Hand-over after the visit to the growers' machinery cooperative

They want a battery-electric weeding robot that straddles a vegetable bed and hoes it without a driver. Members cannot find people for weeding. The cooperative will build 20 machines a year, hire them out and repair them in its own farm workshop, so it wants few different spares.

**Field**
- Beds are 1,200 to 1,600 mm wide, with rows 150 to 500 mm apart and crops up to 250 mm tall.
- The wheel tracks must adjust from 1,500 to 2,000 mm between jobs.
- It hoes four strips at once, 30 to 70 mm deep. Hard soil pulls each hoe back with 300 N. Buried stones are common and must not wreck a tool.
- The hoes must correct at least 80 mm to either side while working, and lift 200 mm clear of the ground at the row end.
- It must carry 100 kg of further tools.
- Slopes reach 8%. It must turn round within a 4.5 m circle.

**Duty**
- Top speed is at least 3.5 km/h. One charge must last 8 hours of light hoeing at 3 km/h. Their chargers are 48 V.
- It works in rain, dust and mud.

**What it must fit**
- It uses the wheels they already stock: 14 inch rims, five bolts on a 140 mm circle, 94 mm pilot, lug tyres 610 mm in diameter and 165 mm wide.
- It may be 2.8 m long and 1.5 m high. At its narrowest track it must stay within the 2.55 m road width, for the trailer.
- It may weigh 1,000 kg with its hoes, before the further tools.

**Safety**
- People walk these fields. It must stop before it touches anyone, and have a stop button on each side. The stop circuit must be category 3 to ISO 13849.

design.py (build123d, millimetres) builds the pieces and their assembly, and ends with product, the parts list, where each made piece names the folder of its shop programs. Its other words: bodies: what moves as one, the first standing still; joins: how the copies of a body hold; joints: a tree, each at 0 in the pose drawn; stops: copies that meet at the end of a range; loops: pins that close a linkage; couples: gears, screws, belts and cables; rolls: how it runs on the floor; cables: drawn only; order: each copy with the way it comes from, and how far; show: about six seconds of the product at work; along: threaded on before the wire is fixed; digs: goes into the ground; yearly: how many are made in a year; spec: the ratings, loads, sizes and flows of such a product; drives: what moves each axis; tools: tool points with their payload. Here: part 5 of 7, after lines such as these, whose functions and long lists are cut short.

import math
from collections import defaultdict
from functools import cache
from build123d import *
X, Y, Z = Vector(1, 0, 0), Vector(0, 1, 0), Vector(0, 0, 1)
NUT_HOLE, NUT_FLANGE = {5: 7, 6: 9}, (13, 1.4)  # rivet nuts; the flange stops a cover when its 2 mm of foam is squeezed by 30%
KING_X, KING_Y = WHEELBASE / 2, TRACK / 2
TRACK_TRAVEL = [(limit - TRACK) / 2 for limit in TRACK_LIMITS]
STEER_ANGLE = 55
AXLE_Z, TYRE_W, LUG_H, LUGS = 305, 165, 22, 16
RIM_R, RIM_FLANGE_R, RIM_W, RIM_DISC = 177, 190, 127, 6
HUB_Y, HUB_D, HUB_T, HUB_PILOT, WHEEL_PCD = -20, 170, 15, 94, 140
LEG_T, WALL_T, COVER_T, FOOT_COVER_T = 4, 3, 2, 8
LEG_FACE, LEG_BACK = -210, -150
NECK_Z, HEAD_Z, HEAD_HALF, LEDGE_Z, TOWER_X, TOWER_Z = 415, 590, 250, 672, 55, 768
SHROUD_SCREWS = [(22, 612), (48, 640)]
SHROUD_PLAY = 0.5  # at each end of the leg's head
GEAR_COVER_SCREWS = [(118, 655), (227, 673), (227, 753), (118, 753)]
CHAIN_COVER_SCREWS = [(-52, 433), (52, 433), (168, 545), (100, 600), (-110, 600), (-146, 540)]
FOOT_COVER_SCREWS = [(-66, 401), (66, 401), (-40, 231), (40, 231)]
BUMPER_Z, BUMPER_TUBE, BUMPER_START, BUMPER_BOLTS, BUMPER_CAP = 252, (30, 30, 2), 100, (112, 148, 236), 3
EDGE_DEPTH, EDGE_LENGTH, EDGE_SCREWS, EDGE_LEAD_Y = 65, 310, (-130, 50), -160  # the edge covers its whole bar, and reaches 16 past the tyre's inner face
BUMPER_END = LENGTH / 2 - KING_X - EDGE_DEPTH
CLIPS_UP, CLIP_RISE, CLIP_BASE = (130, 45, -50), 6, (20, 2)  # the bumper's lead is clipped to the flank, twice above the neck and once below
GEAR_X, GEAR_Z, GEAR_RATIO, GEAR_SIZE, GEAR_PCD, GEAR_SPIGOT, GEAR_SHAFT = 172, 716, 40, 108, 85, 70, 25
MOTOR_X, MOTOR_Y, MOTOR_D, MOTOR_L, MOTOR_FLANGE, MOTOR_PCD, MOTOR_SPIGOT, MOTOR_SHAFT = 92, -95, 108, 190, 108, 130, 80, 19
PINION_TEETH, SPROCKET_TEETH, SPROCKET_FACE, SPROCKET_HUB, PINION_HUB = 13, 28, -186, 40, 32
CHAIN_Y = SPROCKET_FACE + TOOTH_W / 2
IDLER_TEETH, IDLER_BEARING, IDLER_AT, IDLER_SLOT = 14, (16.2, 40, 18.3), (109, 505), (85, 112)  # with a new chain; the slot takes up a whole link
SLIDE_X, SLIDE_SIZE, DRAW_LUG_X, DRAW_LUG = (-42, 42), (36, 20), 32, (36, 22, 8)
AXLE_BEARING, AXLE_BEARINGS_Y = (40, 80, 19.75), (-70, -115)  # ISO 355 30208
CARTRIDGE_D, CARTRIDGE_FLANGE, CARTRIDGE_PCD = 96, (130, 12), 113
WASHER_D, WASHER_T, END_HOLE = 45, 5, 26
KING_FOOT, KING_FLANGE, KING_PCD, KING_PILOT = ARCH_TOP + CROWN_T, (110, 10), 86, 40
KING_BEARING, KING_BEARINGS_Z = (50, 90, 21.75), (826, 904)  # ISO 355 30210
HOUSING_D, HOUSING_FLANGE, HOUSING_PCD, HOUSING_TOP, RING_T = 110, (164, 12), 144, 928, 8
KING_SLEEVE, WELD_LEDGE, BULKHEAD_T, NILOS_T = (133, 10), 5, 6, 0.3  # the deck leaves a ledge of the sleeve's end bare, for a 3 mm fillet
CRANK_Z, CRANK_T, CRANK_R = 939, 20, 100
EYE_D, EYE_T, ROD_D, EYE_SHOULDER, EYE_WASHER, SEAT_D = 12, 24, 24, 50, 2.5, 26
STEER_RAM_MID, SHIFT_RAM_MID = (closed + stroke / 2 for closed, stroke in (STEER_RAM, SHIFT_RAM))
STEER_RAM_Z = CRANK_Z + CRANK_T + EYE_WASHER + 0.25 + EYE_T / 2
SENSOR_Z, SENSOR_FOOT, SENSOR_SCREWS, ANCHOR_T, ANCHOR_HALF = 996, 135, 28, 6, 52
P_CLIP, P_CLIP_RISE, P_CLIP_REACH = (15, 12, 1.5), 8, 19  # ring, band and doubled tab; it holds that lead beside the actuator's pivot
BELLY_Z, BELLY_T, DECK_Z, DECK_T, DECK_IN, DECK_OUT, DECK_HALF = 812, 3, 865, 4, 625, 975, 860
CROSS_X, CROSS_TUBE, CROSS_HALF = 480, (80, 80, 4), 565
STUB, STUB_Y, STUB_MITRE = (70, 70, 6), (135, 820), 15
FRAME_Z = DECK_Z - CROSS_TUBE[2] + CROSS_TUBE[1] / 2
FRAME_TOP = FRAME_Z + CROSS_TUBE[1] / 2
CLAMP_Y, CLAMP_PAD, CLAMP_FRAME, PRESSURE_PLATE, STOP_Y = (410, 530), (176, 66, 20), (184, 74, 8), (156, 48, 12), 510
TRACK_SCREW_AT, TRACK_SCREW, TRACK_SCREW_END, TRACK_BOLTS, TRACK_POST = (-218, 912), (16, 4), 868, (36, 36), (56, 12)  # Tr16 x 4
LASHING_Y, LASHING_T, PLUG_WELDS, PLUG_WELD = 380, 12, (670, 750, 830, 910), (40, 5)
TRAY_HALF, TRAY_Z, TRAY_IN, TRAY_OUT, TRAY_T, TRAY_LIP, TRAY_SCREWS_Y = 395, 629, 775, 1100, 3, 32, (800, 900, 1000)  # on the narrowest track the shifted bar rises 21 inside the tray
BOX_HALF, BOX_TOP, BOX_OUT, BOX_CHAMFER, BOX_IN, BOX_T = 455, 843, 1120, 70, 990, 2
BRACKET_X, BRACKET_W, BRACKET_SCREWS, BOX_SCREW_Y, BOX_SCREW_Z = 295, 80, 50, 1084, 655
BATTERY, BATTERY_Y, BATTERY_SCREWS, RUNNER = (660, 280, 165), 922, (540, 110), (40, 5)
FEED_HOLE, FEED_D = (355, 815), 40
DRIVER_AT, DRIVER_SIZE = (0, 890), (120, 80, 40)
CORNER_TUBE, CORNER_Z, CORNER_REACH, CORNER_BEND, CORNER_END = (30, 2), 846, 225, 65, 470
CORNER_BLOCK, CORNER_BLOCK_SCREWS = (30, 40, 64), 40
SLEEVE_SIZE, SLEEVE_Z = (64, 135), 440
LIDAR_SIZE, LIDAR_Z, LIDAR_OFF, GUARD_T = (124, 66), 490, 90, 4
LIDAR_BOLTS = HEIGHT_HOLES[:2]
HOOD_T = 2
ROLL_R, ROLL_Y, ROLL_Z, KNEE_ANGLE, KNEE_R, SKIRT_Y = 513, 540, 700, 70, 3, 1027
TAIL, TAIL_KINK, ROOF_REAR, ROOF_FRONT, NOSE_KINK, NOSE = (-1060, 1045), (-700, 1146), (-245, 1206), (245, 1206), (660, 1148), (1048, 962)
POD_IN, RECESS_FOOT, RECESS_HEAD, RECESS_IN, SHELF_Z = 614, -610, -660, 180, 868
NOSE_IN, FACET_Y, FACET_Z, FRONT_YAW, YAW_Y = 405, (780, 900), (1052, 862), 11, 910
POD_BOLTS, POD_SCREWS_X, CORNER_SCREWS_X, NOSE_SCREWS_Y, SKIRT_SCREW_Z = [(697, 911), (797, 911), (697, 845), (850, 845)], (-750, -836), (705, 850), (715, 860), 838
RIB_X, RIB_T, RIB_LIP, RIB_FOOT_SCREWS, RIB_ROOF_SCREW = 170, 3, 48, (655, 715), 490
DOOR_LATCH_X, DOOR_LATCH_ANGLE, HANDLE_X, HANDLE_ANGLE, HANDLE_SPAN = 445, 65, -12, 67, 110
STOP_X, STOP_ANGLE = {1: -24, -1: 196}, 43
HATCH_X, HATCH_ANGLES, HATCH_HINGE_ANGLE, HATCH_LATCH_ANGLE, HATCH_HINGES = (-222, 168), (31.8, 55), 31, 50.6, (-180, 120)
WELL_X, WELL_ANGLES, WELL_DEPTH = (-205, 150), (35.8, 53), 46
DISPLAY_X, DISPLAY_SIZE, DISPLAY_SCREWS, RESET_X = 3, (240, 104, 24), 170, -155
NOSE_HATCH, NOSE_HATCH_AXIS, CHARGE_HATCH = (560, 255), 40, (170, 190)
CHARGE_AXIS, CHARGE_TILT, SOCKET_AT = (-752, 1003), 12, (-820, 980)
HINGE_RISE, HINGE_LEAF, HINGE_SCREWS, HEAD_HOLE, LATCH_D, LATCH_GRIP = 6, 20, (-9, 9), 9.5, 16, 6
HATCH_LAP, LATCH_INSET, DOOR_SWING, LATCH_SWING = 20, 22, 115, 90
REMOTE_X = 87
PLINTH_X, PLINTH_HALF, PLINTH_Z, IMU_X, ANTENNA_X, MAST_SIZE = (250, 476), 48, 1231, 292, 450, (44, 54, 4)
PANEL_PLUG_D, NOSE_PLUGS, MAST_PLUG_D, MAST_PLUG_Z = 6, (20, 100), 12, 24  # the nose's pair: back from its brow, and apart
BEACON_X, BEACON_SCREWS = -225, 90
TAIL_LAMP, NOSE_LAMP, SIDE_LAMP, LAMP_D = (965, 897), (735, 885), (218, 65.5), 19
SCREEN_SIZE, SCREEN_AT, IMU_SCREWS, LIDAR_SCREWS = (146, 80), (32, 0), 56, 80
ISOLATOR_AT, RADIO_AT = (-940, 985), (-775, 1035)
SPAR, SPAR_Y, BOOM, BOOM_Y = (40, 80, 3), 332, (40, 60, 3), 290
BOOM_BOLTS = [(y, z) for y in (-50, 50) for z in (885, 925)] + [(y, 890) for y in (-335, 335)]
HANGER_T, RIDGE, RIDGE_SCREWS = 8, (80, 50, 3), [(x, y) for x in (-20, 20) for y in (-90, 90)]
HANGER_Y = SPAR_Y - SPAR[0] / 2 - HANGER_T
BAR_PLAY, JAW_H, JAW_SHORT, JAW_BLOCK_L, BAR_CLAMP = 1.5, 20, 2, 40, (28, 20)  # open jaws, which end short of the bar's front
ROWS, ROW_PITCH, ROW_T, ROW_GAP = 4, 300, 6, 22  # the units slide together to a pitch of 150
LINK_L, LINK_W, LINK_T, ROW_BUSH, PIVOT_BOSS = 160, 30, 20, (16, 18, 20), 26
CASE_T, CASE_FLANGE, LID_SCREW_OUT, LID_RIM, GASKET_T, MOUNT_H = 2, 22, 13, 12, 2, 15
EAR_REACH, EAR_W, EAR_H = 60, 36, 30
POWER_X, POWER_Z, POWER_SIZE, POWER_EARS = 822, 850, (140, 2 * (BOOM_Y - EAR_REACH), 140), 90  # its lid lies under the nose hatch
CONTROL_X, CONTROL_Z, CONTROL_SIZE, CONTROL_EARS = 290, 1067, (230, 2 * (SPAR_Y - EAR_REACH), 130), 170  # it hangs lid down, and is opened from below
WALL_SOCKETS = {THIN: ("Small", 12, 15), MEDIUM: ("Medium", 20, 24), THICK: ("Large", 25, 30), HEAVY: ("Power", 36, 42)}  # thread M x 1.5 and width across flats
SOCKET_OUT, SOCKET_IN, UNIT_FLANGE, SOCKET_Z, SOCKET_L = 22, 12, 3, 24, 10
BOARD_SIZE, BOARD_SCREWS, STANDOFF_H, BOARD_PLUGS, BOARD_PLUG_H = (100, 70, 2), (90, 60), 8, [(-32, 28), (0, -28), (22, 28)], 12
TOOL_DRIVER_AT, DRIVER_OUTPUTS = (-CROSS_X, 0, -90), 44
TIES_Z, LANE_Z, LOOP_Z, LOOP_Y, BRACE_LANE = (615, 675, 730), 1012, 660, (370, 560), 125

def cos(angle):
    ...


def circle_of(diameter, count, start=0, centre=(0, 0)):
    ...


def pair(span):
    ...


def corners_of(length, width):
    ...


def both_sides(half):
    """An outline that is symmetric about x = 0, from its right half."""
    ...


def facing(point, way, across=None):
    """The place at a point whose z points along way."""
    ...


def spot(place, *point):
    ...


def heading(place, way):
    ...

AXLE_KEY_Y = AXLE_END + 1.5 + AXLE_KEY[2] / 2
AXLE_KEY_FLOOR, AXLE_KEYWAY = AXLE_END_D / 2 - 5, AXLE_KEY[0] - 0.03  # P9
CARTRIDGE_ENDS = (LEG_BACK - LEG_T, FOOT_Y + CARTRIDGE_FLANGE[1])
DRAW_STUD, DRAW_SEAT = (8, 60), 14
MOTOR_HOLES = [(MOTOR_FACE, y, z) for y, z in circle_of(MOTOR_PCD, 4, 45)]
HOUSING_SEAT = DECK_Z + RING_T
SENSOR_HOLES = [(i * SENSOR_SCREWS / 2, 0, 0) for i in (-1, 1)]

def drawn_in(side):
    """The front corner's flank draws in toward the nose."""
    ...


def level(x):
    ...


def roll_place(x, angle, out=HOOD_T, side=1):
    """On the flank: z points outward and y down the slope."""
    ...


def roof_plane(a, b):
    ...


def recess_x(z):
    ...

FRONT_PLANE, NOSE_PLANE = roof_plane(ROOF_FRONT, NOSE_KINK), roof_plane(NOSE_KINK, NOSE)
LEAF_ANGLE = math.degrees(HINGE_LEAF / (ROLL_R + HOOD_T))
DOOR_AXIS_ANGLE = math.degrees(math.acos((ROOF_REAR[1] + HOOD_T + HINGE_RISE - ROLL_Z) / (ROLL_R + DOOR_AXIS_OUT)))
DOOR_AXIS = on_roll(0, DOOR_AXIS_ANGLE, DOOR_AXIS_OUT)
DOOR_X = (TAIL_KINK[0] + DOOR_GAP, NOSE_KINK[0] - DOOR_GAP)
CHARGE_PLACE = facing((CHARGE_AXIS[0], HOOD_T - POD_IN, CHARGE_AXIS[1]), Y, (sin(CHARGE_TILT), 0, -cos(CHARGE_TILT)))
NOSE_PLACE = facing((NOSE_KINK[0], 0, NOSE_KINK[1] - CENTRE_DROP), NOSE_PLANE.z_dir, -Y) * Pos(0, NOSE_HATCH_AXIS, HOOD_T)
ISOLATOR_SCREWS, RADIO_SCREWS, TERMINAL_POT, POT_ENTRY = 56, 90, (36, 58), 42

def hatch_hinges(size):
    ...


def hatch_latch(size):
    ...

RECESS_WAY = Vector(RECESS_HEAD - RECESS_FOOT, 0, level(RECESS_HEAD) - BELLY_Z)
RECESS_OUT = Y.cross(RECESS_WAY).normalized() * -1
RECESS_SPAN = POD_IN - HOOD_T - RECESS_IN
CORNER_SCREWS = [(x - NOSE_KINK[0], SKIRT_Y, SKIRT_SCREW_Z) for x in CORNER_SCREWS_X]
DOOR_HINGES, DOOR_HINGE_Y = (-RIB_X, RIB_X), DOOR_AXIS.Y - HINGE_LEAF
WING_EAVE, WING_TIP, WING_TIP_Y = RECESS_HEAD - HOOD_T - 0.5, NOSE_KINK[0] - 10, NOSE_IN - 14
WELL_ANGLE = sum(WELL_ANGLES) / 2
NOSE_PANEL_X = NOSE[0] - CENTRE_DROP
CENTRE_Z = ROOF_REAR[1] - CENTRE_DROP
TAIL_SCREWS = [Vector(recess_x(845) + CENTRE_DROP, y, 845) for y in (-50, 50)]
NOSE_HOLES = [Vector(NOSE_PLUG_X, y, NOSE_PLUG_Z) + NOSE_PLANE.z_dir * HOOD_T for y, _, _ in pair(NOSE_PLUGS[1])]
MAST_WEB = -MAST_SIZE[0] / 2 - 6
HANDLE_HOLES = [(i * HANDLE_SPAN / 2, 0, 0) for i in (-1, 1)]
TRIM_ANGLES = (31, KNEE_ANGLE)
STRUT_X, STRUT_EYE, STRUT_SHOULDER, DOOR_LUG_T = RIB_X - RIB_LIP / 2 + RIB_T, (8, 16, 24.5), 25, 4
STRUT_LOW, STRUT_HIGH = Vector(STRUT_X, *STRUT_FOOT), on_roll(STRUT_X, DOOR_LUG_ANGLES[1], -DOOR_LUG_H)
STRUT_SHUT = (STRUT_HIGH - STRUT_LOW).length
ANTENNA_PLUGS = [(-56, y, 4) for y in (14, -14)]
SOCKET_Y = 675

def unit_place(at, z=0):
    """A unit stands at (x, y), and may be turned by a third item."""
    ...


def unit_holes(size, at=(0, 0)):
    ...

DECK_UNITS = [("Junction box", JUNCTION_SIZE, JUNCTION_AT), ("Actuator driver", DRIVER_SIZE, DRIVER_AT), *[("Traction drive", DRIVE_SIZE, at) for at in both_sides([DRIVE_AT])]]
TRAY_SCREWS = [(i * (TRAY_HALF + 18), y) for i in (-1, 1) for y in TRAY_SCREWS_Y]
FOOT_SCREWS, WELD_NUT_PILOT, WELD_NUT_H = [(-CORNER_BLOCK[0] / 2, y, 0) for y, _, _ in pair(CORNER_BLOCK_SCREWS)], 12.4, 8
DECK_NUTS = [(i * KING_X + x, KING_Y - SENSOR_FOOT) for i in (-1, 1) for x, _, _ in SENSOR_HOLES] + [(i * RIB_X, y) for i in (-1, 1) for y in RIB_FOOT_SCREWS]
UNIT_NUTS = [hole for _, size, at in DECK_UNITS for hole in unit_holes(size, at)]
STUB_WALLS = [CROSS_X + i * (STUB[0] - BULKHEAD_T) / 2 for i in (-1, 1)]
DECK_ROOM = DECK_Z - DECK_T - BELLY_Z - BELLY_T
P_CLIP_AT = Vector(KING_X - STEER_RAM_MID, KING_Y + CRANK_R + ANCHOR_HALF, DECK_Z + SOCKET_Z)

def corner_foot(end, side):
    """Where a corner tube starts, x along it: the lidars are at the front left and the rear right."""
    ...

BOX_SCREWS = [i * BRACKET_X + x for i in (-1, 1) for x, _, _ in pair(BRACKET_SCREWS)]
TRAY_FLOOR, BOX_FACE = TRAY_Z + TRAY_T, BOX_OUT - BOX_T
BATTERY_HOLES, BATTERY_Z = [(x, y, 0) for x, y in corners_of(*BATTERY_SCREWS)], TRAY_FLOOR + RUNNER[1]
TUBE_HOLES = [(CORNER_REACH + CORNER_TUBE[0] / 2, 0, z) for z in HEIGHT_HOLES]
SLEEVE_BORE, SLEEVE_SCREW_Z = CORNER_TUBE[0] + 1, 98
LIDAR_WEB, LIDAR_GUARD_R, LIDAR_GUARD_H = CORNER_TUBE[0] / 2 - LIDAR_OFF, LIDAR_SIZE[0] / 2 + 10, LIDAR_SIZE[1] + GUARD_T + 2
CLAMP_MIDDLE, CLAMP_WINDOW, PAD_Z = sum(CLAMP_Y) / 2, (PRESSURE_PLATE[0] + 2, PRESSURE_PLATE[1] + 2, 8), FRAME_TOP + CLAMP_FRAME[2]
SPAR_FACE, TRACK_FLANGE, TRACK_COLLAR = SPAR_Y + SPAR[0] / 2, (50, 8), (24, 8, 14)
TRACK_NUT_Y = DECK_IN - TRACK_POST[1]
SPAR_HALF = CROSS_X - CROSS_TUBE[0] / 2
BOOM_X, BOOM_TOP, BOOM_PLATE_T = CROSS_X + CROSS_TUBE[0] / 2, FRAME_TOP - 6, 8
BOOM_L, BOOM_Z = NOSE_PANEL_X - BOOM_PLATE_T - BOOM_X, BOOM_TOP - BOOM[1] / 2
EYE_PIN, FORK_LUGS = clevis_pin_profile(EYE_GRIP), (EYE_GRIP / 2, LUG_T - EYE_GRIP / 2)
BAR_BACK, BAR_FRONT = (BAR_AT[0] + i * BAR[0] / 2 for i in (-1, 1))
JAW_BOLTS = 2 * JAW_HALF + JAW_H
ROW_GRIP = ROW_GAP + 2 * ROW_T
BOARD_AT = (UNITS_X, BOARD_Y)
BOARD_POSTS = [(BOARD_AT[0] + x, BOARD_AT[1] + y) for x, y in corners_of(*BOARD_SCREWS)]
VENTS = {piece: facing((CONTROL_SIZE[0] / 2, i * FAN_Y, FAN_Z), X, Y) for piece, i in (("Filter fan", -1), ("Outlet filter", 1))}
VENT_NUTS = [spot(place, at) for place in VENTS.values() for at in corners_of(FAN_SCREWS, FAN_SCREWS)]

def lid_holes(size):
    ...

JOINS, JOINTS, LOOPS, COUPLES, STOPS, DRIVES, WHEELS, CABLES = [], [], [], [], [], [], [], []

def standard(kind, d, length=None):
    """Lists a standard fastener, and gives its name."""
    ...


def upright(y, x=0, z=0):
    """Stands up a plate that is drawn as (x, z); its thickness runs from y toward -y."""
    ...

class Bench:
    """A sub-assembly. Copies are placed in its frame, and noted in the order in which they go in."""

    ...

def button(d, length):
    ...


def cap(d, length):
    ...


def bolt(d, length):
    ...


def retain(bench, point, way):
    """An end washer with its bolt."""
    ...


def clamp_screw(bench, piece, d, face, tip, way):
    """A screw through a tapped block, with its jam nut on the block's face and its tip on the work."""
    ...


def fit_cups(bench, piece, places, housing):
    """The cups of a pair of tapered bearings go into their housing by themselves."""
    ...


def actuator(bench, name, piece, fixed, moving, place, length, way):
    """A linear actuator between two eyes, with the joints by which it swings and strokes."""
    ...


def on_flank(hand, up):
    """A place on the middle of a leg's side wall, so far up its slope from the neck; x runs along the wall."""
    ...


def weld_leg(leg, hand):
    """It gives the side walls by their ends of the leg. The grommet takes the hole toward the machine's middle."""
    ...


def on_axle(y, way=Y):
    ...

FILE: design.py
def fit_axle(leg, wheel):
    cartridge, axle, turning = leg.aside("cartridge"), leg.aside("axle", wheel), leg.view(body=wheel)
    housing = cartridge.put("Axle housing", on_axle(0))
    nut_y = AXLE_BEARINGS_Y[1] - AXLE_BEARING[2]
    tight, sliding = on_axle(AXLE_BEARINGS_Y[0], -Y), on_axle(nut_y)
    fit_cups(cartridge, "Axle bearing", (tight, sliding), housing)
    leg.mount(cartridge, Y)
    leg.screws(cap(8, 20), [(x, CARTRIDGE_ENDS[1], AXLE_Z + z) for x, z in circle_of(CARTRIDGE_PCD, 6)], Y)
    shaft = axle.put("Axle", on_axle(0))
    axle.put("Wheel hub", on_axle(HUB_Y), Y, 60, weld=[shaft])
    # The seal is threaded on and the first cone pressed on with a sleeve; a fork pushes the seal home as the axle enters
    axle.put("Axle seal", on_axle(CARTRIDGE_ENDS[1] - 1, -Y), -Y, 140, leg.body, press=[housing])
    axle.put("Axle bearing cone", tight, -Y, 130, press=[shaft])
    leg.mount(axle, Y)
    turning.put("Axle bearing cone", sliding, -Y, 120)
    turning.put("Axle nut", on_axle(nut_y, -Y), -Y, 120)
    for i in (-1, 1):
        turning.put("Axle key", facing((i * AXLE_KEY_FLOOR, AXLE_KEY_Y, AXLE_Z), X * i, Y), [X * 8 * i, Y * -100], press=[shaft])
    sprocket = turning.put("Axle sprocket", on_axle(SPROCKET_FACE), -Y, 100)
    retain(turning, (0, SPROCKET_FACE, AXLE_Z), -Y)
    return sprocket


def fit_drive(leg, name, sprocket):
    body, rotor, output = leg.body, f"{name} rotor", f"{name} gear shaft"
    drive = leg.aside("gearmotor", place=Pos(GEAR_X, MOTOR_Y, GEAR_Z))
    _, gear_in, gear_out = drive.unit({"Gearbox": None, "Gearbox input": rotor, "Gearbox output": output})
    stator, turning, *_ = drive.unit({"Motor stator": None, "Motor rotor": rotor, "Motor brake": None, "Motor encoder": None}, way=-X, travel=80)
    drive.screws(cap(8, 25), [Vector(at) - X * 12 for at in MOTOR_HOLES], -X, 300)
    leg.mount(drive, [Y * 36, X * 500])
    leg.screws(button(8, 16), [(x, LEG_BACK - LEG_T, z) for x, z in circle_of(GEAR_PCD, 4, 45, (GEAR_X, GEAR_Z))], -Y, 80)
    pinion = leg.put("Drive sprocket", facing((GEAR_X, SPROCKET_FACE, GEAR_Z), Y, X), -Y, 80, output)
    retain(leg.view(body=output), (GEAR_X, SPROCKET_FACE, GEAR_Z), -Y)
    seat, idling = Vector(IDLER_AT[0], LEG_BACK, IDLER_AT[1]), f"{name} idler"
    slide, stud = leg.aside("slide"), seat + Vector(SLIDE_X[0] + DRAW_SEAT - DRAW_STUD[1], SLIDE_SIZE[1] / 2, 0)
    slide.put("Slot cover", facing(seat, Y, X))
    slide.screws(standard("Set screw", *DRAW_STUD), [stud], -X)
    leg.mount(slide, X, 40)
    leg.screws(standard("Lock nut", 8), [(DRAW_LUG_X, stud.Y, stud.Z)], -X, 30)
    leg.put("Idler spacer", facing(seat - Y * LEG_T, -Y), -Y, 80)
    idler, _ = leg.unit({"Idler sprocket": idling, "Idler bearing": None}, upright(CHAIN_Y, *IDLER_AT), [Vector(-70, 0, 15), Y * -100])
    leg.screws(bolt(16, 60), [(seat.X, CHAIN_Y - IDLER_BEARING[2] / 2, seat.Z)], -Y, 90)
    chain = leg.put("Chain", upright(CHAIN_Y), "threaded")
    leg.joint(f"{name} wheel", "hinge", body, f"{name} wheel", (0, 0, AXLE_Z), Y)
    leg.joint(output, "hinge", body, output, (GEAR_X, MOTOR_Y, GEAR_Z), Y)
    leg.joint(rotor, "hinge", body, rotor, (GEAR_X, MOTOR_Y, GEAR_Z), X)
    COUPLES.append({"follows": output, "drive": f"{name} wheel", "between": [pinion, sprocket], "belt": chain})
    leg.joint(idling, "hinge", body, idling, (seat.X, CHAIN_Y, seat.Z), Y)
    COUPLES.append({"follows": idling, "drive": f"{name} wheel", "between": [idler, sprocket], "belt": chain, "crossed": True})
    COUPLES.append({"follows": rotor, "drive": output, "ratio": GEAR_RATIO, "between": [gear_in, gear_out], "unit": True})
    # 3.18 Nm (5 peak) x 40 x 28 / 13, at 82% efficiency; the gearbox gives 165 Nm at peak and takes 160 Nm from the brake
    DRIVES.append({"joint": f"{name} wheel", "by": [stator, turning], "rated": 225, "peak": 350, "speed": 209, "brake": True})


def fit_covers(leg, hand):
    """hand: the end of the leg at which its bumper stands."""
    for name, screws in (("Gear", GEAR_COVER_SCREWS), ("Chain", CHAIN_COVER_SCREWS)):
        leg.put(f"{name} gasket", upright(LEG_FACE), -Y, 60)
        leg.put(f"{name} cover", upright(LEG_FACE - NUT_FLANGE[1]), -Y, 60)
        leg.screws(button(6, 16), [(x, LEG_FACE - NUT_FLANGE[1] - WALL_T, z) for x, z in screws], -Y)
    leg.put("Foot gasket", upright(LEG_FACE), -Y, 60)
    bumper, out, tube, face = leg.aside("bumper", place=Pos(0, -NUT_FLANGE[1], 0)), X * hand, BUMPER_TUBE[0], LEG_FACE - FOOT_COVER_T
    arm = bumper.put("Bumper arm", facing((hand * BUMPER_START, LEG_FACE + tube / 2, BUMPER_Z), out, Y))
    bar = bumper.put("Bumper bar", facing((hand * (BUMPER_END - tube / 2), LEG_FACE, BUMPER_Z), Y, out), out, 60, weld=[arm])
    bumper.nuts(arm, [(hand * x, LEG_FACE, BUMPER_Z) for x in BUMPER_BOLTS], -Y)
    bumper.put("Small grommet", facing((hand * (BUMPER_END - tube), EDGE_LEAD_Y, BUMPER_Z), -out), -out, 30, press=[bar])
    for y, way in ((LEG_FACE, -Y), (LEG_FACE + EDGE_LENGTH - BUMPER_CAP, Y)):
        bumper.put("Bumper cap", facing((hand * (BUMPER_END - tube / 2), y, BUMPER_Z), way, X), way, 30, press=[bar])
    bumper.put("Safety edge", facing((hand * BUMPER_END, LEG_FACE, BUMPER_Z), Y, out), out, 60)
    bumper.screws(button(6, 12), [(hand * (BUMPER_END - BUMPER_TUBE[2]), y, BUMPER_Z) for y in EDGE_SCREWS], -out)
    bumper.put("Foot cover", upright(LEG_FACE) if hand > 0 else facing((0, face, 0), Y, -X), -Y, 60)
    bumper.screws(button(6, 20), [(hand * x, face, BUMPER_Z) for x in BUMPER_BOLTS], -Y)
    leg.mount(bumper, -Y, 400)
    leg.screws(button(6, 20), [(x, face - NUT_FLANGE[1], z) for x, z in FOOT_COVER_SCREWS], -Y)


def fit_eye_screw(bench, x):
    """Down through an actuator's eye and its seat; the lock nut is drawn tight on the shoulder."""
    seat = CRANK_Z + CRANK_T
    end = seat + EYE_WASHER + EYE_T + 0.5 - EYE_SHOULDER
    bench.put("Eye screw", Pos(x, -CRANK_R, end), Z, 80)
    way = [Z * -20, X * math.copysign(115, x), Z * 150] if x else [Z * -20, Y * -100]
    bench.put(standard("Washer", 12), Pos(x, -CRANK_R, end), way)
    bench.put(standard("Lock nut", 10), facing((x, -CRANK_R, end), -Z), way)


def leg_name(end, side):
    return f"{'front' if end > 0 else 'rear'} {'left' if side > 0 else 'right'}"


def leg_frame(end, side):
    """All four legs are alike; the left ones are turned half round."""
    return Pos(end * KING_X, side * KING_Y, 0) * Rot(0, 0, 90 + 90 * side)


def fit_corner(beam, end, side):
    """A leg with its wheel, its kingpin bearing and its steering."""
    name, hand = leg_name(end, side), -end * side
    body, wheel, deck = f"{name} leg", f"{name} wheel", beam.view(leg_frame(end, side))
    leg = Bench(body, body, deck.frame)
    deck.joint(f"{name} steering", "hinge", beam.body, body, (0, 0, DECK_Z), Z, range=[-STEER_ANGLE, STEER_ANGLE])
    flank = weld_leg(leg, hand)[hand]
    for place in (on_flank(hand, up) for up in CLIPS_UP):
        leg.put("Cable clip", place, heading(place, Z), 30, glue=[flank])
    fit_drive(leg, name, fit_axle(leg, wheel))
    kingpin = leg.put("Kingpin")
    leg.screws(cap(10, 20), [(*at, KING_FOOT + KING_FLANGE[1]) for at in circle_of(KING_PCD, 6, 30)], Z, 180)
    pivot, nut_z = deck.aside(f"{name} pivot"), KING_BEARINGS_Z[1] + KING_BEARING[2]
    housing, tight, sliding = pivot.put("Kingpin housing"), Pos(0, 0, KING_BEARINGS_Z[0]), facing((0, 0, nut_z), -Z)
    # The seal is threaded on and the lower cone shrunk on warm; a fork pushes the seal home as the pin enters
    leg.put("Kingpin seal", Pos(0, 0, BELLY_Z + 2), Z, 160, beam.body, press=[housing])
    leg.put("Kingpin bearing cone", tight, Z, 150, press=[kingpin])
    tyre = leg.copy("Tyre", facing((0, 0, AXLE_Z), Y * -side, X * -side), wheel)
    leg.step([leg.copy("Rim", on_axle(0), wheel), tyre], Y)
    leg.view(body=wheel).screws(bolt(14, 20), [spot(on_axle(HUB_Y + RIM_DISC), *at) for at in circle_of(WHEEL_PCD, 5, 90)], Y, 120)
    WHEELS.append([wheel, tyre])
    fit_covers(leg, hand)

    fit_cups(pivot, "Kingpin bearing", (tight, sliding), housing)
    deck.mount(pivot)
    deck.screws(cap(8, 20), [(*at, HOUSING_SEAT + HOUSING_FLANGE[1]) for at in circle_of(HOUSING_PCD, 6)], Z, 100)
    deck.mount(leg, -Z)
    top = deck.view(body=body)
    top.put("Kingpin bearing cone", sliding, Z, 80)
    top.put("Kingpin shield", Pos(0, 0, nut_z), Z, 60)
    top.put("Kingpin nut", Pos(0, 0, nut_z + NILOS_T), Z, 60)
    top.put("Steering crank", Pos(0, 0, CRANK_Z), Z, 60)
    top.put("End washer", Pos(0, 0, CRANK_Z + CRANK_T), Z, 60)
    top.put("Magnet screw", Pos(0, 0, CRANK_Z + CRANK_T + WASHER_T), Z, 60)
    top.put("Shroud", way=-Y)
    for i in (-1, 1):
        top.screws(button(6, 16), [(i * (HEAD_HALF + SHROUD_PLAY + COVER_T), y, z) for y, z in SHROUD_SCREWS], X * i)
    eyes = [(deck, -hand * STEER_RAM_MID), (top, 0)]
    for bench, x in eyes:
        bench.screws(standard("Washer", 12), [(x, -CRANK_R, CRANK_Z + CRANK_T)], Z)
    ram = actuator(deck, name, "Steering actuator", beam.body, body, facing((eyes[0][1], -CRANK_R, STEER_RAM_Z), Z, X * hand), STEER_RAM_MID, Z)
    for bench, x in eyes:
        fit_eye_screw(bench, x)
    # 4.5 kN on a lever of 100 mm straight ahead and 46 mm at full lock; the driver limits the current
    DRIVES.append({"joint": f"{name} steering", "by": ram, "rated": 200, "peak": 300, "speed": 28, "brake": True})
    sensor = deck.aside(f"{name} sensor")
    sensor.put("Sensor bracket", Plane.YZ.location)
    sensor.put("Angle sensor", Pos(0, 0, SENSOR_Z), -Z, 40)
    sensor.screws(button(4, 10), [(x, 0, SENSOR_Z + WALL_T) for x, _, _ in SENSOR_HOLES], Z)
    deck.mount(sensor)
    deck.screws(button(6, 16), [(x, SENSOR_FOOT, DECK_Z + WALL_T) for x, _, _ in SENSOR_HOLES], Z)


# ---- Side module
def side_name(side):
    return "Left" if side > 0 else "Right"


def half_turn(side):
    return Rot(0, 0, 90 - 90 * side)


def fit_unit(bench, piece, size, at, z):
    """A flanged unit on two screws."""
    bench.put(piece, unit_place(at, z), Z, 200)
    bench.screws(button(5, 16), [(*hole, z + UNIT_FLANGE) for hole in unit_holes(size, at)], Z, 150)


def fit_side_electrics(left, side):
    for piece, size, at in DECK_UNITS:
        fit_unit(left, piece, size, at, DECK_Z)
    if side < 0:
        fit_wall_unit(left, ["Charge socket"], upright(SOCKET_Y, -SOCKET_AT[0], SOCKET_AT[1]), ISOLATOR_SCREWS, WALL_T)


def fit_corner_tube(beam, end, side):
    foot = beam.view(corner_foot(end, side))
    tube = foot.aside(f"{leg_name(end, side)} tube")
    block_copy = tube.put("Corner foot", upright(0, -CORNER_BLOCK[0] / 2, DECK_Z - CORNER_BLOCK[1] / 2))
    pipe = tube.put("Corner tube", way=X, weld=[block_copy])
    tube.put("Tube cap", facing((CORNER_REACH, 0, CORNER_END), -Z), -Z, 30, press=[pipe])
    if end == side:
        for z in TIES_Z:
            tube.put("Cable tie", Pos(CORNER_REACH, 0, z), "tied", tie=[pipe])
        lidar = Pos(CORNER_REACH + LIDAR_OFF, 0, LIDAR_Z - GUARD_T)
        guard = tube.aside("guard", place=lidar)
        guard.put("Lidar roof", Pos(0, 0, LIDAR_GUARD_H), weld=[guard.put("Lidar guard")])
        tube.nuts(pipe, TUBE_HOLES, X)
        tube.mount(guard, X)
        tube.screws(button(6, 16), [Vector(at) + X * GUARD_T for at in TUBE_HOLES[: len(LIDAR_BOLTS)]], X, 200)
        tube.unit({"Lidar": None, "Lidar window": None}, lidar * Pos(0, 0, GUARD_T), X)
        tube.screws(button(5, 12), [spot(lidar, at) for at in pair(LIDAR_SCREWS)], -Z)
    else:
        tube.put("Corner sleeve", Pos(CORNER_REACH, 0, SLEEVE_Z), -Z)
        tube.screws(standard("Set screw", 6, 16), [(CORNER_REACH - CORNER_TUBE[0] / 2 - 16, 0, SLEEVE_Z + SLEEVE_SCREW_Z)], -X)
    foot.mount(tube, X, 200)
    foot.screws(cap(8, 20), [Vector(at) + Z * HOUSING_SEAT for at in FOOT_SCREWS], Z)


def side_module(side):
    """A side beam with two legs, its battery and its drives; it gives its two track stubs."""
    beam = Bench(f"{side_name(side).lower()} side", f"{side_name(side).lower()} side")
    left = beam.view(half_turn(side))
    belly_plate = beam.put(f"{side_name(side)} belly plate")
    nuts = beam.screws("Weld nut", [(TAIL[0] + BELLY_T, side * y, z) for y, z in POD_BOLTS], X)
    JOINS.extend([nut, belly_plate, "weld"] for nut in nuts)
    low, inside = BELLY_Z + BELLY_T, []
    for i in (-1, 1):
        inside.append(left.put("Kingpin sleeve", Pos(i * KING_X, KING_Y, low), weld=[belly_plate]))
        for x in (*STUB_WALLS, DECK_HALF - BULKHEAD_T / 2):
            inside.append(left.put("Bulkhead", facing((i * x, (DECK_IN + DECK_OUT) / 2, low + DECK_ROOM / 2), X, Y), weld=[belly_plate]))
    # The deck is welded from above, to the inner bulkheads through its slots and to each sleeve's ledge; that bead lies 1 under the kingpin plate and 3.5 from the housing
    deck, stubs = left.put("Deck", weld=[belly_plate, *inside]), []
    for i in (-1, 1):
        left.put("Kingpin plate", Pos(i * KING_X, KING_Y, DECK_Z + RING_T * (i < 0)) * Rot(0, 90 - 90 * i, 0), weld=[deck])
        stubs.append(left.put("Track stub", facing((i * CROSS_X, STUB_Y[0], DECK_Z + STUB[1] / 2), Y, X * -i), weld=[deck]))
        eye = (i * (KING_X - STEER_RAM_MID), KING_Y + CRANK_R)
        anchor = left.put("Actuator anchor", facing((*eye, 0), X * i, Y * i), weld=[deck])
        left.put("Anchor boss", Pos(*eye, CRANK_Z), X * i, 50, weld=[anchor])
        left.put("Latch keeper", Pos(i * DOOR_LATCH_X, 0, 0) * Plane.YZ.location, weld=[belly_plate])
    beam.put("Track post", upright(side * (DECK_IN - TRACK_POST[1] / 2) + TRACK_POST[1] / 2, *TRACK_SCREW_AT), Y * -side, 60, weld=[deck])
    if side < 0:
        left.put("Socket bracket", Pos(-SOCKET_AT[0], SOCKET_Y, DECK_Z) * Plane.YZ.location, weld=[deck])
    left.nuts(deck, [(*at, DECK_Z) for at in DECK_NUTS], Z)
    left.nuts(deck, [(*at, DECK_Z) for at in UNIT_NUTS], Z, "Small rivet nut")
    left.nuts(belly_plate, [(*at, BELLY_Z) for at in TRAY_SCREWS], -Z)
    beam.nuts(belly_plate, [(x, side * SKIRT_Y, SKIRT_SCREW_Z) for x in POD_SCREWS_X], Y * side)
    beam.nuts(belly_plate, [(NOSE[0], side * y, SKIRT_SCREW_Z) for y in NOSE_SCREWS_Y], X)
    beam.view(drawn_in(side)).nuts(belly_plate, [(x, side * y, z) for x, y, z in CORNER_SCREWS], Y * side)
    for at in both_sides([FEED_HOLE]):
        left.put("Large grommet", Pos(*at, DECK_Z), Z, 40, press=[deck])
        left.put("Large grommet", facing((*at, BELLY_Z), -Z), -Z, 40, press=[belly_plate])
    for i in (-1, 1):
        clip = left.view(facing((i * P_CLIP_AT.X, P_CLIP_AT.Y, P_CLIP_AT.Z), Y, -X))
        clip.put("P-clip", travel=40)
        clip.screws(button(5, 8), [(0, P_CLIP_REACH, P_CLIP[2])], Z)
    fit_side_electrics(left, side)
    for end in (-1, 1):
        fit_corner(beam, end, side)
        fit_corner_tube(beam, end, side)
    left.put("Battery tray", way=Y, travel=500)
    left.screws(button(6, 16), [(*at, BELLY_Z - TRAY_T) for at in TRAY_SCREWS], -Z)
    runners = [left.copy("Battery runner", Pos(x, BATTERY_Y, BATTERY_Z)) for x, _, _ in pair(BATTERY_SCREWS[0])]
    left.step([left.copy("Battery", Pos(0, BATTERY_Y, BATTERY_Z)), *runners], Y, 500)
    left.screws(button(8, 20), [(x, BATTERY_Y + y, TRAY_Z) for x, y, _ in BATTERY_HOLES], -Z)
    box = left.aside("box")
    box.put("Side box")
    for i in (-1, 1):
        bracket, xs = box.aside(f"{'front' if i * side > 0 else 'rear'} bracket"), [x for x in BOX_SCREWS if x * i > 0]
        angle = bracket.put("Box bracket", Pos(i * BRACKET_X, 0, 0) * Plane.YZ.location)
        bracket.nuts(angle, [(x, BOX_SCREW_Y, TRAY_FLOOR) for x in xs], -Z)
        bracket.nuts(angle, [(x, BOX_FACE, BOX_SCREW_Z) for x in xs], Y)
        box.mount(bracket, -Y, 150)
    box.screws(button(6, 16), [(x, BOX_OUT, BOX_SCREW_Z) for x in BOX_SCREWS], Y)
    left.mount(box, Y)
    left.screws(button(6, 20), [(x, BOX_SCREW_Y, TRAY_Z - BOX_T) for x in BOX_SCREWS], -Z)
    return beam, stubs


# ---- Hood
def fit_latch(bench, name, place, turned=0):
    """It is locked with its cam toward +y of its place."""
    latch, handle = bench.view(place), f"{name} latch"
    latch.step([latch.copy("Latch bush"), latch.copy("Latch handle", Rot(0, 0, turned), handle)], Z, 60)
    latch.put("Latch nut", facing((0, 0, -HOOD_T), -Z), -Z, 30)
    latch.put("Latch cam", Rot(0, 0, turned), -Z, 30, handle)
    latch.view(body=handle).screws(button(5, 8), [(0, 0, -13.2)], -Z, 30)
    latch.joint(handle, "hinge", bench.body, handle, (0, 0, 0), Z, range=[-turned, LATCH_SWING - turned])
    return handle


def fit_hinges(leaf, fixed, places):
    """places: for each hinge, its base and its leaf, which is screwed on from behind."""
    hinges = [leaf.step([leaf.copy("Hinge base", base, fixed), leaf.copy("Hinge leaf", moving)], heading(moving, Z), 40) for base, moving in places]
    way = heading(places[0][1], -Z)
    leaf.screws(button(4, 6), [spot(moving, x, HINGE_LEAF, -HINGE_RISE) for _, moving in places for x in HINGE_SCREWS], way, 40)
    return hinges[0]


def fix_hinges(panel, places, under=HOOD_T, length=8):
    panel.screws(button(4, length), [spot(base, x, -HINGE_LEAF, -HINGE_RISE - under) for base, _ in places for x in HINGE_SCREWS], heading(places[0][0], -Z), 40)


def fit_flat_hatch(panel, piece, size, place, swing):
    name = piece.lower()
    hatch, places = panel.aside(name, name, place), [(Pos(x, 0, HINGE_RISE),) * 2 for x in hatch_hinges(size)]
    hatch.put(piece)
    hinge = fit_hinges(hatch, panel.body, places)
    panel.mount(hatch, heading(place, Z), 60)
    fix_hinges(panel.view(place), places)
    latch = fit_latch(panel.view(place, name), name, Pos(0, hatch_latch(size), HOOD_T))
    hatch.joint(name, "hinge", panel.body, name, (0, 0, HINGE_RISE), X, range=[0, swing], after={latch: LATCH_SWING}, holds_by=hinge)


def fit_wall_unit(bench, parts, place, span, wall):
    copies = bench.unit(parts if isinstance(parts, dict) else dict.fromkeys(parts), place, heading(place, Z), 60)
    bench.screws(button(5, 10), [spot(place, x, 0, -wall) for x, _, _ in pair(span)], heading(place, -Z), 40)
    return copies


def fit_lamp(bench, place, panel):
    bench.put("Marker lamp", place, heading(place, Z), 50, press=[panel])


HATCH_OPEN = 180 + 2 * LEAF_ANGLE
WELL_PLACE = roll_place(0, WELL_ANGLE, -WELL_DEPTH, -1)


def fit_display(door, panel):
    door.put("Display well", WELL_PLACE, heading(WELL_PLACE, -Z), 100, weld=[panel])
    fit_wall_unit(door, ["Display", "Display glass"], WELL_PLACE * Pos(-DISPLAY_X, 0, 0), DISPLAY_SCREWS, HOOD_T)
    well = door.view(WELL_PLACE * Pos(-RESET_X, 0, 0))
    well.put("Reset key", way=Z, travel=80)
    well.put("Button nut", facing((0, 0, -HOOD_T), -Z), -Z, 60)
    out = (ROLL_R + HOOD_T + HINGE_RISE) / cos(LEAF_ANGLE) - ROLL_R
    axis = roll_place(0, HATCH_HINGE_ANGLE, out, -1)
    opened = axis * Rot(HATCH_OPEN, 0, 0) * axis.inverse()
    places = [(axis * Pos(-x, 0, 0) * Rot(LEAF_ANGLE, 0, 0), axis * Pos(-x, 0, 0) * Rot(HATCH_OPEN - LEAF_ANGLE, 0, 0)) for x in HATCH_HINGES]
    hatch = door.aside("hatch", "display hatch")
    hatch.put("Display hatch", opened)
    hinge = fit_hinges(hatch, door.body, places)
    fit_latch(hatch, "display hatch", opened * roll_place(sum(HATCH_X) / 2, HATCH_LATCH_ANGLE, 2 * HOOD_T, -1), LATCH_SWING)
    door.mount(hatch, heading(axis, Z), 100)
    fix_hinges(door, places)
    door.joint("display hatch", "hinge", door.body, "display hatch", axis.position, heading(axis, X), range=[-HATCH_OPEN, 0], holds_by=hinge)
    return opened * roll_place(REMOTE_X, HATCH_ANGLES[1], 2 * HOOD_T, -1)


def fit_strut_screw(bench, point, wall, *onward):
    """onward: the moves by which screw and nut come to their axis."""
    bench.step([bench.copy("Strut screw", facing(point, X))], [X * 50, *onward])
    bench.step([bench.copy(standard("Lock nut", 6), facing(point - X * wall, -X))], [X * -15, *onward])

def fit_strut(bench, name):
    """The gas spring lifts its door with 20 Nm against 16 to 19 of weight, and its stroke ends the swing."""
    place = facing(STRUT_LOW + X * STRUT_SHOULDER / 2, X, STRUT_HIGH - STRUT_LOW)
    top = place * Pos(STRUT_SHUT, 0, 0)
    strut = bench.step([bench.copy("Door strut", place, f"{name} strut"), bench.copy("Door strut rod", top, f"{name} strut rod")], Y, 200)
    fit_strut_screw(bench, STRUT_LOW, RIB_T)
    bench.joint(f"{name} strut swing", "hinge", bench.body, f"{name} strut", place.position, X)
    bench.joint(f"{name} strut stroke", "slide", f"{name} strut", f"{name} strut rod", top.position, heading(place, X))
    bench.loop([f"{name} strut rod", name], top.position, X)
    STOPS.append({"joint": name, "at": DOOR_SWING, "between": strut})
    return strut


def fit_door(hood, side, strut):
    name, turn = f"{side_name(side).lower()} door", half_turn(side)
    door = hood.aside("door", name)
    panel = door.put(f"{side_name(side)} door")
    door.view(turn).put("Door lug", Plane.YZ.offset(STRUT_X - DOOR_LUG_T).location, -Z, 60, weld=[panel])
    remote = fit_display(door, panel) if side < 0 else None
    middle = sum(TRIM_ANGLES) / 2
    for x, flip in zip(sorted(side * x for x in DOOR_X), (180, 0)):
        door.put("Door trim", turn * Pos(x, ROLL_Y, ROLL_Z) * Rot(-middle, 0, 0) * Rot(0, 0, flip) * Rot(middle, 0, 0), X * side * cos(flip), 40, clamp=[panel])
    handle, stop = roll_place(HANDLE_X, HANDLE_ANGLE, side=side), roll_place(STOP_X[side], STOP_ANGLE, side=side)
    door.put("Door handle", handle, heading(handle, Z), 40)
    door.screws(button(4, 10), [spot(handle, x, 0, -HOOD_T) for x, _, _ in HANDLE_HOLES], heading(handle, -Z), 40)
    door.put("Stop button", stop, heading(stop, Z), 60)
    door.put("Button nut", stop * facing((0, 0, -HOOD_T - 0.2), -Z), heading(stop, -Z), 60)
    latches = [fit_latch(door, f"{name} {where}", roll_place(x, DOOR_LATCH_ANGLE, side=side)) for where, x in (("rear", -DOOR_LATCH_X), ("front", DOOR_LATCH_X))]
    places = [(base, base * Rot(-DOOR_AXIS_ANGLE - LEAF_ANGLE, 0, 0)) for base in (turn * Pos(DOOR_AXIS + X * x) for x in DOOR_HINGES)]
    fit_hinges(door, hood.body, places)
    hood.mount(door, [heading(roll_place(0, DOOR_LATCH_ANGLE, side=side), Y * -9), Vector(0, 200 * side, 200)])
    fix_hinges(hood, places, HOOD_T + RIB_T, 10)
    fit_strut_screw(hood.view(turn, name), STRUT_HIGH, DOOR_LUG_T, Y * -230, X * -70, Z * -500)
    first = dict.fromkeys(latches, LATCH_SWING) | ({"display hatch": -HATCH_OPEN} if remote else {})
    hood.view(turn).joint(name, "hinge", hood.body, name, DOOR_AXIS, X, range=[0, DOOR_SWING], after=first, holds_by=strut)
    if remote:
        hood.unit({"Remote control": "remote", "Remote button": "remote"}, remote, heading(remote, Y), 100)
        hood.joint("remote", "slide", "display hatch", "remote", remote.position, heading(remote, Y), range=[0, 600], loose=True)


def fit_trim(bench, piece, panel, side, *ends):
    """On the inner edge of a side hood, between two points of it; it is what rubs if the hood touches a centre panel."""
    a, b = (Vector(x, side * y, level(x)) for x, y in ends[::side])
    up = roof_plane(*sorted((end.X, end.Z) for end in (a, b))).z_dir
    place = facing((a + b) / 2 + up * HOOD_T / 2, up, b - a)
    bench.put(piece, place, heading(place, -Y), 30, clamp=[panel])


def fit_side_hood(robot, side):
    name = side_name(side)
    hood = Bench(f"{name.lower()} hood", f"{name.lower()} side", order=robot.order)
    left, out = hood.view(half_turn(side)), Y * side
    for x in DOOR_HINGES:
        left.nuts(left.put("Hood rib", Pos(x, 0, 0), Y), [(x, RIB_ROOF_SCREW, ROOF_REAR[1])], Z)
        left.screws(button(6, 16), [(x, y, DECK_Z + RIB_T) for y in RIB_FOOT_SCREWS], Z)
    strut = fit_strut(left, f"{name.lower()} door")

    pod, wall_y = hood.aside("pod"), side * (POD_IN - HOOD_T)
    top = pod.put(f"{name} pod top")
    pod.put(f"{name} pod flank", way=out, weld=[top])
    wall = pod.put("Recess wall", facing((RECESS_FOOT, side * (RECESS_IN + RECESS_SPAN / 2), BELLY_Z), RECESS_OUT, -Y), -out, weld=[top])
    corner = (recess_x(SHELF_Z + 1) - HOOD_T / -RECESS_OUT.X, wall_y, SHELF_Z)
    pod.put("Recess gusset", facing(corner, Z * side, -X), -X - out, 100, weld=[top, wall])
    fit_lamp(pod, facing((TAIL[0] - HOOD_T, side * TAIL_LAMP[0], TAIL_LAMP[1]), -X), top)
    if side > 0:
        place = upright(wall_y, *ISOLATOR_AT)
        switch = fit_wall_unit(pod, {"Isolator": None, "Isolator knob": "isolator knob"}, place, ISOLATOR_SCREWS, HOOD_T)
        pod.joint("isolator", "hinge", pod.body, "isolator knob", place.position, -Y, range=[0, 90], holds_by=switch)
        fit_wall_unit(pod, ["Radio receiver"], upright(wall_y, *RADIO_AT), RADIO_SCREWS, HOOD_T)
    else:
        fit_flat_hatch(pod, "Charge hatch", CHARGE_HATCH, CHARGE_PLACE, 95)
    hood.mount(pod, RECESS_WAY, 450)
    hood.screws(standard("Washer", 10), [(TAIL[0] - HOOD_T, side * y, z) for y, z in POD_BOLTS], -X)
    hood.screws(bolt(10, 20), [(TAIL[0] - HOOD_T - 2, side * y, z) for y, z in POD_BOLTS], -X)
    hood.screws(button(6, 16), [(x, side * (SKIRT_Y + HOOD_T), SKIRT_SCREW_Z) for x in POD_SCREWS_X], out)

    nose, yawed = hood.aside("nose"), drawn_in(side)
    top = nose.put(f"{name} nose corner")
    cheek = nose.put(f"{name} nose flank", yawed, out, weld=[top])
    fit_lamp(nose, yawed * roll_place(*SIDE_LAMP, side=side), cheek)
    fit_lamp(nose, facing((NOSE[0] + HOOD_T, side * NOSE_LAMP[0], NOSE_LAMP[1]), X), top)
    fit_trim(nose, "Slope trim", top, side, (NOSE_KINK[0], NOSE_IN), (NOSE[0], NOSE_IN))
    hood.mount(nose, Z, 450)
    hood.screws(button(6, 16), [(NOSE[0] + HOOD_T, side * y, SKIRT_SCREW_Z) for y in NOSE_SCREWS_Y], X)
    hood.view(yawed).screws(button(6, 16), [(x, side * (y + HOOD_T), z) for x, y, z in CORNER_SCREWS], out)

    roof, edge = hood.aside("roof"), [(WING_EAVE, RECESS_IN), (ROOF_REAR[0], RECESS_IN), (ROOF_FRONT[0], RECESS_IN), (WING_TIP, WING_TIP_Y)]
    wing = roof.put(f"{name} roof wing")
    for piece, *ends in zip(("Slope trim", "Roof trim", "Slope trim"), edge, edge[1:]):
        fit_trim(roof, piece, wing, side, *ends)
    hood.mount(roof, Z - X * 0.2)
    left.screws(button(6, 16), [(x, RIB_ROOF_SCREW, ROOF_REAR[1] + HOOD_T) for x in DOOR_HINGES], Z)
    fit_door(hood, side, strut)


def fit_centre_hood(robot):
    nose, tail = robot.aside("nose"), robot.aside("tail")
    panel = nose.put("Nose panel")
    plinth = nose.put("Antenna plinth", weld=[panel])
    mast = nose.put("Antenna mast", Pos(ANTENNA_X, 0, PLINTH_Z) * Plane.YZ.location, weld=[plinth])
    for x, y, _ in ANTENNA_PLUGS:
        nose.put("Small grommet", Pos(ANTENNA_X + x, y, PLINTH_Z), Z, 30, press=[plinth])
    nose.unit({"Antenna dish": None, "Antenna dome": None}, Pos(ANTENNA_X, 0, PLINTH_Z + MAST_SIZE[1]))
    nose.put("Antenna bolt", facing((ANTENNA_X, 0, PLINTH_Z + MAST_SIZE[1] - MAST_SIZE[2]), -Z), [Z * -24, X * 80])
    nose.put("Mast plug", facing((ANTENNA_X, MAST_WEB, PLINTH_Z + MAST_PLUG_Z), -Y), -Y, 30, press=[mast])
    for at in NOSE_HOLES:
        nose.put("Panel plug", facing(at, NOSE_PLANE.z_dir), NOSE_PLANE.z_dir, 30, press=[panel])
    fit_wall_unit(nose, ["Inertial unit"], Pos(IMU_X, 0, PLINTH_Z) * Rot(0, 0, 90), IMU_SCREWS, HOOD_T)
    fit_flat_hatch(nose, "Nose hatch", NOSE_HATCH, NOSE_PLACE, 100)
    robot.mount(nose, Z + X, 500)
    robot.screws(button(8, 12), [(NOSE_PANEL_X + HOOD_T, y, z) for y, z in BOOM_BOLTS], X)
    tail.put("Tail panel")
    fit_wall_unit(tail, ["Beacon base", "Beacon lens"], Pos(BEACON_X, 0, CENTRE_Z + HOOD_T) * Rot(0, 0, 90), BEACON_SCREWS, HOOD_T)
    robot.mount(tail, Z - X, 500)
    robot.screws(button(6, 16), [at + RECESS_OUT * HOOD_T for at in TAIL_SCREWS], RECESS_OUT)
    robot.screws(button(6, 16), [(x, y, CENTRE_Z + HOOD_T) for x, y in RIDGE_SCREWS], Z)


# ---- Centre frame
def weld_frame(frame):
    cross = lambda end: facing((end * CROSS_X, 0, FRAME_Z), Y * end, X * -end)
    rear = frame.put("Cross tube", cross(-1))
    spars = [frame.put("Spar", facing((0, side * SPAR_Y, FRAME_Z), X, Y), X, weld=[rear]) for side in (-1, 1)]
    front = frame.put("Cross tube", cross(1), X, weld=spars)
    for end, tube in ((-1, rear), (1, front)):
        for side in (-1, 1):
            clamp = Pos(end * CROSS_X, side * CLAMP_MIDDLE, 0) * Rot(0, 0, 90)
            frame.put("Clamp pad", clamp * Pos(0, 0, PAD_Z), weld=[frame.put("Clamp frame", clamp * Pos(0, 0, FRAME_TOP), weld=[tube])])
            frame.put("Lashing eye", facing((end * CROSS_X, side * LASHING_Y, FRAME_TOP - CROSS_TUBE[1]), X, Y), -Z, 100, weld=[tube])
        nuts = frame.screws("Weld nut", [(end * SPAR_HALF, side * STOP_Y, FRAME_Z) for side in (-1, 1)], X * -end)
        JOINS.extend([nut, tube, "weld"] for nut in nuts)
    hangers = [frame.put("Lift hanger", upright(y), Z, 500, weld=[spar]) for y, spar in zip((-HANGER_Y, HANGER_Y + HANGER_T), spars)]
    ridge = frame.put("Ridge tube", facing((0, 0, CENTRE_Z - RIDGE[1] / 2), Y, -X), weld=hangers)
    for y in FORK_LUGS:
        frame.put("Ridge lug", upright(y), -Z, 100, weld=[ridge])
    booms = [frame.put("Nose boom", facing((BOOM_X, side * BOOM_Y, BOOM_Z), X, Y), X, weld=[front]) for side in (-1, 1)]
    frame.put("Boom plate", Plane.YZ.offset(NOSE_PANEL_X - BOOM_PLATE_T).location, X, weld=booms)
    frame.nuts(frame.put("Tail bracket", way=-X, weld=[rear]), TAIL_SCREWS, RECESS_OUT)
    frame.nuts(ridge, [(*at, CENTRE_Z) for at in RIDGE_SCREWS], Z)
    frame.nuts(rear, [(*at, FRAME_TOP) for at in unit_holes(DRIVER_SIZE, TOOL_DRIVER_AT)], Z, "Small rivet nut")
    for side, spar, boom in zip((-1, 1), spars, booms):
        frame.nuts(boom, [(POWER_X + x, side * BOOM_Y, BOOM_TOP) for x, _, _ in pair(POWER_EARS)], Z)
        frame.nuts(spar, [(CONTROL_X + x, side * SPAR_Y, FRAME_TOP) for x, _, _ in pair(CONTROL_EARS)], Z)
        frame.nuts(spar, [(TRACK_SCREW_AT[0] + x, side * SPAR_FACE, TRACK_SCREW_AT[1] + z) for x, z in corners_of(*TRACK_BOLTS)], Y * side)


def fit_track_screw(robot, side, name):
    """Turned from the open door with a socket wrench, it moves its side in or out, and holds it there."""
    (x, z), out, body = TRACK_SCREW_AT, Y * side, f"{name} screw"
    spar, post = facing((x, side * SPAR_FACE, z), out, X), facing((x, side * TRACK_NUT_Y, z), -out, X)
    parts = [robot.copy("Track bearing", spar), robot.copy("Track screw", spar, body), robot.copy("Track nut", post, f"{side_name(side).lower()} side")]
    robot.step(parts, Z, 300)
    robot.screws(button(6, 20), [spot(spar, *at, TRACK_FLANGE[1]) for at in corners_of(*TRACK_BOLTS)], out)
    robot.joint(body, "hinge", "frame", body, spar.position, out)
    COUPLES.append({"follows": body, "drive": name, "ratio": -360 / TRACK_SCREW[1], "between": parts[1:], "unit": True})
    return [spot(post, *at, TRACK_FLANGE[1]) for at in corners_of(*TRACK_BOLTS)]


def fit_sides(robot):
    plate, pad = DECK_Z + STUB[1], PAD_Z + CLAMP_PAD[2]
    for side in (-1, 1):
        name, out = f"{side_name(side).lower()} track", Y * side
        for end in (-1, 1):
            shoe = robot.put("Pressure plate", Pos(end * CROSS_X, side * CLAMP_MIDDLE, plate) * Rot(0, 0, 90), [Z * -30, out * 200])
            robot.screws(cap(8, 30), [(end * CROSS_X, side * CLAMP_MIDDLE, pad)], Z)
        nut_screws = fit_track_screw(robot, side, name)
        module, stubs = side_module(side)
        robot.mount(module, out, 900)
        robot.view(body=module.body).screws(button(6, 20), nut_screws, -out)
        for end in (-1, 1):
            stop, = robot.screws(cap(10, 20), [(end * (SPAR_HALF - WELD_NUT_H), side * STOP_Y, FRAME_Z)], X * -end)
            clamp_screw(robot, bolt(16, 40), 16, [(end * CROSS_X, side * y, pad) for y in CLAMP_Y], plate + PRESSURE_PLATE[2] + 40 - pad, Z)
        stub = stubs[side > 0]
        # The track is set by its screw, with a jack under each cross tube and the four clamp bolts slackened; their turning is not listed
        robot.joint(name, "slide", "frame", module.body, (CROSS_X, side * STOP_Y, FRAME_Z), out, range=TRACK_TRAVEL, holds_by=[shoe, stub])
        STOPS.extend({"joint": name, "at": travel, "between": [stub, stop]} for travel in TRACK_TRAVEL)


def fit_enclosure(robot, name, place, size, ears, seat, units, sockets):
    """A steel case with its units, wall sockets and lid; it is wired on the bench, and hangs by four ears on rubber mounts."""
    case = robot.aside(f"{name.lower()} case", place=place)
    shell, level_view = case.put(f"{name} case"), case.view(place.inverse())
    walls = [(Vector(place.position.X + x, i * size[1] / 2, seat + MOUNT_H), Y * i) for x, _, _ in pair(ears) for i in (-1, 1)]
    for at, out in walls:
        level_view.put("Case ear", facing(at, out.cross(Z), out), out, 100, weld=[shell])
    case.nuts(shell, [(*hole, CASE_T) for _, unit, at in units for hole in unit_holes(unit, at)], Z, "Small rivet nut")
    case.nuts(shell, [(*at, size[2]) for at in lid_holes(size)], Z, "Flanged rivet nut")
    for at, way, d in sockets:
        case.put(f"{WALL_SOCKETS[d][0]} socket", facing(at, way, Z), way, 40)
        case.put(f"{WALL_SOCKETS[d][0]} socket nut", facing(at - way * CASE_T, -way, Z), [way * -14, Z * 150])
    if name == "Control":
        posts = case.screws(standard("Standoff", 3, STANDOFF_H), [(*at, 0) for at in BOARD_POSTS], Z)
        JOINS.extend([post, shell, "press"] for post in posts)
        case.nuts(shell, VENT_NUTS, X, "Small rivet nut")
        for piece, vent in VENTS.items():
            case.put(piece, vent, X, 60)
        case.screws(button(5, 16), [at + X * UNIT_FLANGE for at in VENT_NUTS], X)
        case.put("Safety board", Pos(*BOARD_AT, STANDOFF_H), Z, 200)
        case.screws(cap(3, 8), [(*at, STANDOFF_H + BOARD_SIZE[2]) for at in BOARD_POSTS], Z, 150)
    for piece, unit, at in units:
        fit_unit(case, piece, unit, at, CASE_T)
    case.put(f"{name} gasket", Pos(0, 0, size[2]), Z, 60)
    case.put(f"{name} lid", Pos(0, 0, size[2] + NUT_FLANGE[1]), Z, 60)
    case.screws(button(6, 16), [(*at, size[2] + NUT_FLANGE[1] + CASE_T) for at in lid_holes(size)], Z)
    mounts = [at + out * EAR_REACH for at, out in walls]
    robot.screws("Rubber mount", [at - Z * MOUNT_H for at in mounts], Z)
    robot.mount(case, Z, 300)
    robot.screws(button(6, 8), [at + Z * WALL_T for at in mounts], Z, 200)


# ---- Tools
def leaning(at, angle):
    """A link that is drawn back along -x, hanging by that angle from its front pivot."""
    return Pos(at[0], 0, at[1]) * Rot(0, -angle, 0) * upright(0)


def clamp_bar(bench, toolbar, y, z):
    """A clamp on the bar's front, bolted to the jaws that stand about that height."""
    bench.put("Bar clamp", facing((BAR_FRONT, y, z), X, Z), X, 40, clamp=[toolbar])
    bench.screws(bolt(10, 40), [(BAR_FRONT + BAR_CLAMP[1], y, z + up) for up, _, _ in pair(JAW_BOLTS)], X)


def weld_bosses(bench, plates, pivots):
    """plates: the right and the left one. It gives each boss with the place of its outer end."""
    seats = [(plate, facing((x, i * ROW_GRIP / 2, z), Y * i)) for i, plate in zip((-1, 1), plates) for x, z in pivots]
    return [(bench.put("Pivot boss", seat, heading(seat, Z), 40, weld=[plate]), seat * Pos(0, 0, ROW_BUSH[2])) for plate, seat in seats]


def press_bushes(bench, seats):
    """Over the ends of the pins, once those are in."""
    for boss, mouth in seats:
        bench.put("Link bush", mouth, heading(mouth, Z), 40, press=[boss])


def pin_link(bench, link, body, at):
    """A shim pack goes in on each side of the link, and the pin is pressed through with the link's eye backed up."""
    for i in (-1, 1):
        bench.put("Link shim", facing((at[0], i * ROW_GAP / 2, at[1]), Y * -i), [X * 55, Y * 100 * i])
    bench.put("Link pin", upright(0, *at), -Y, 90, body, press=[link])
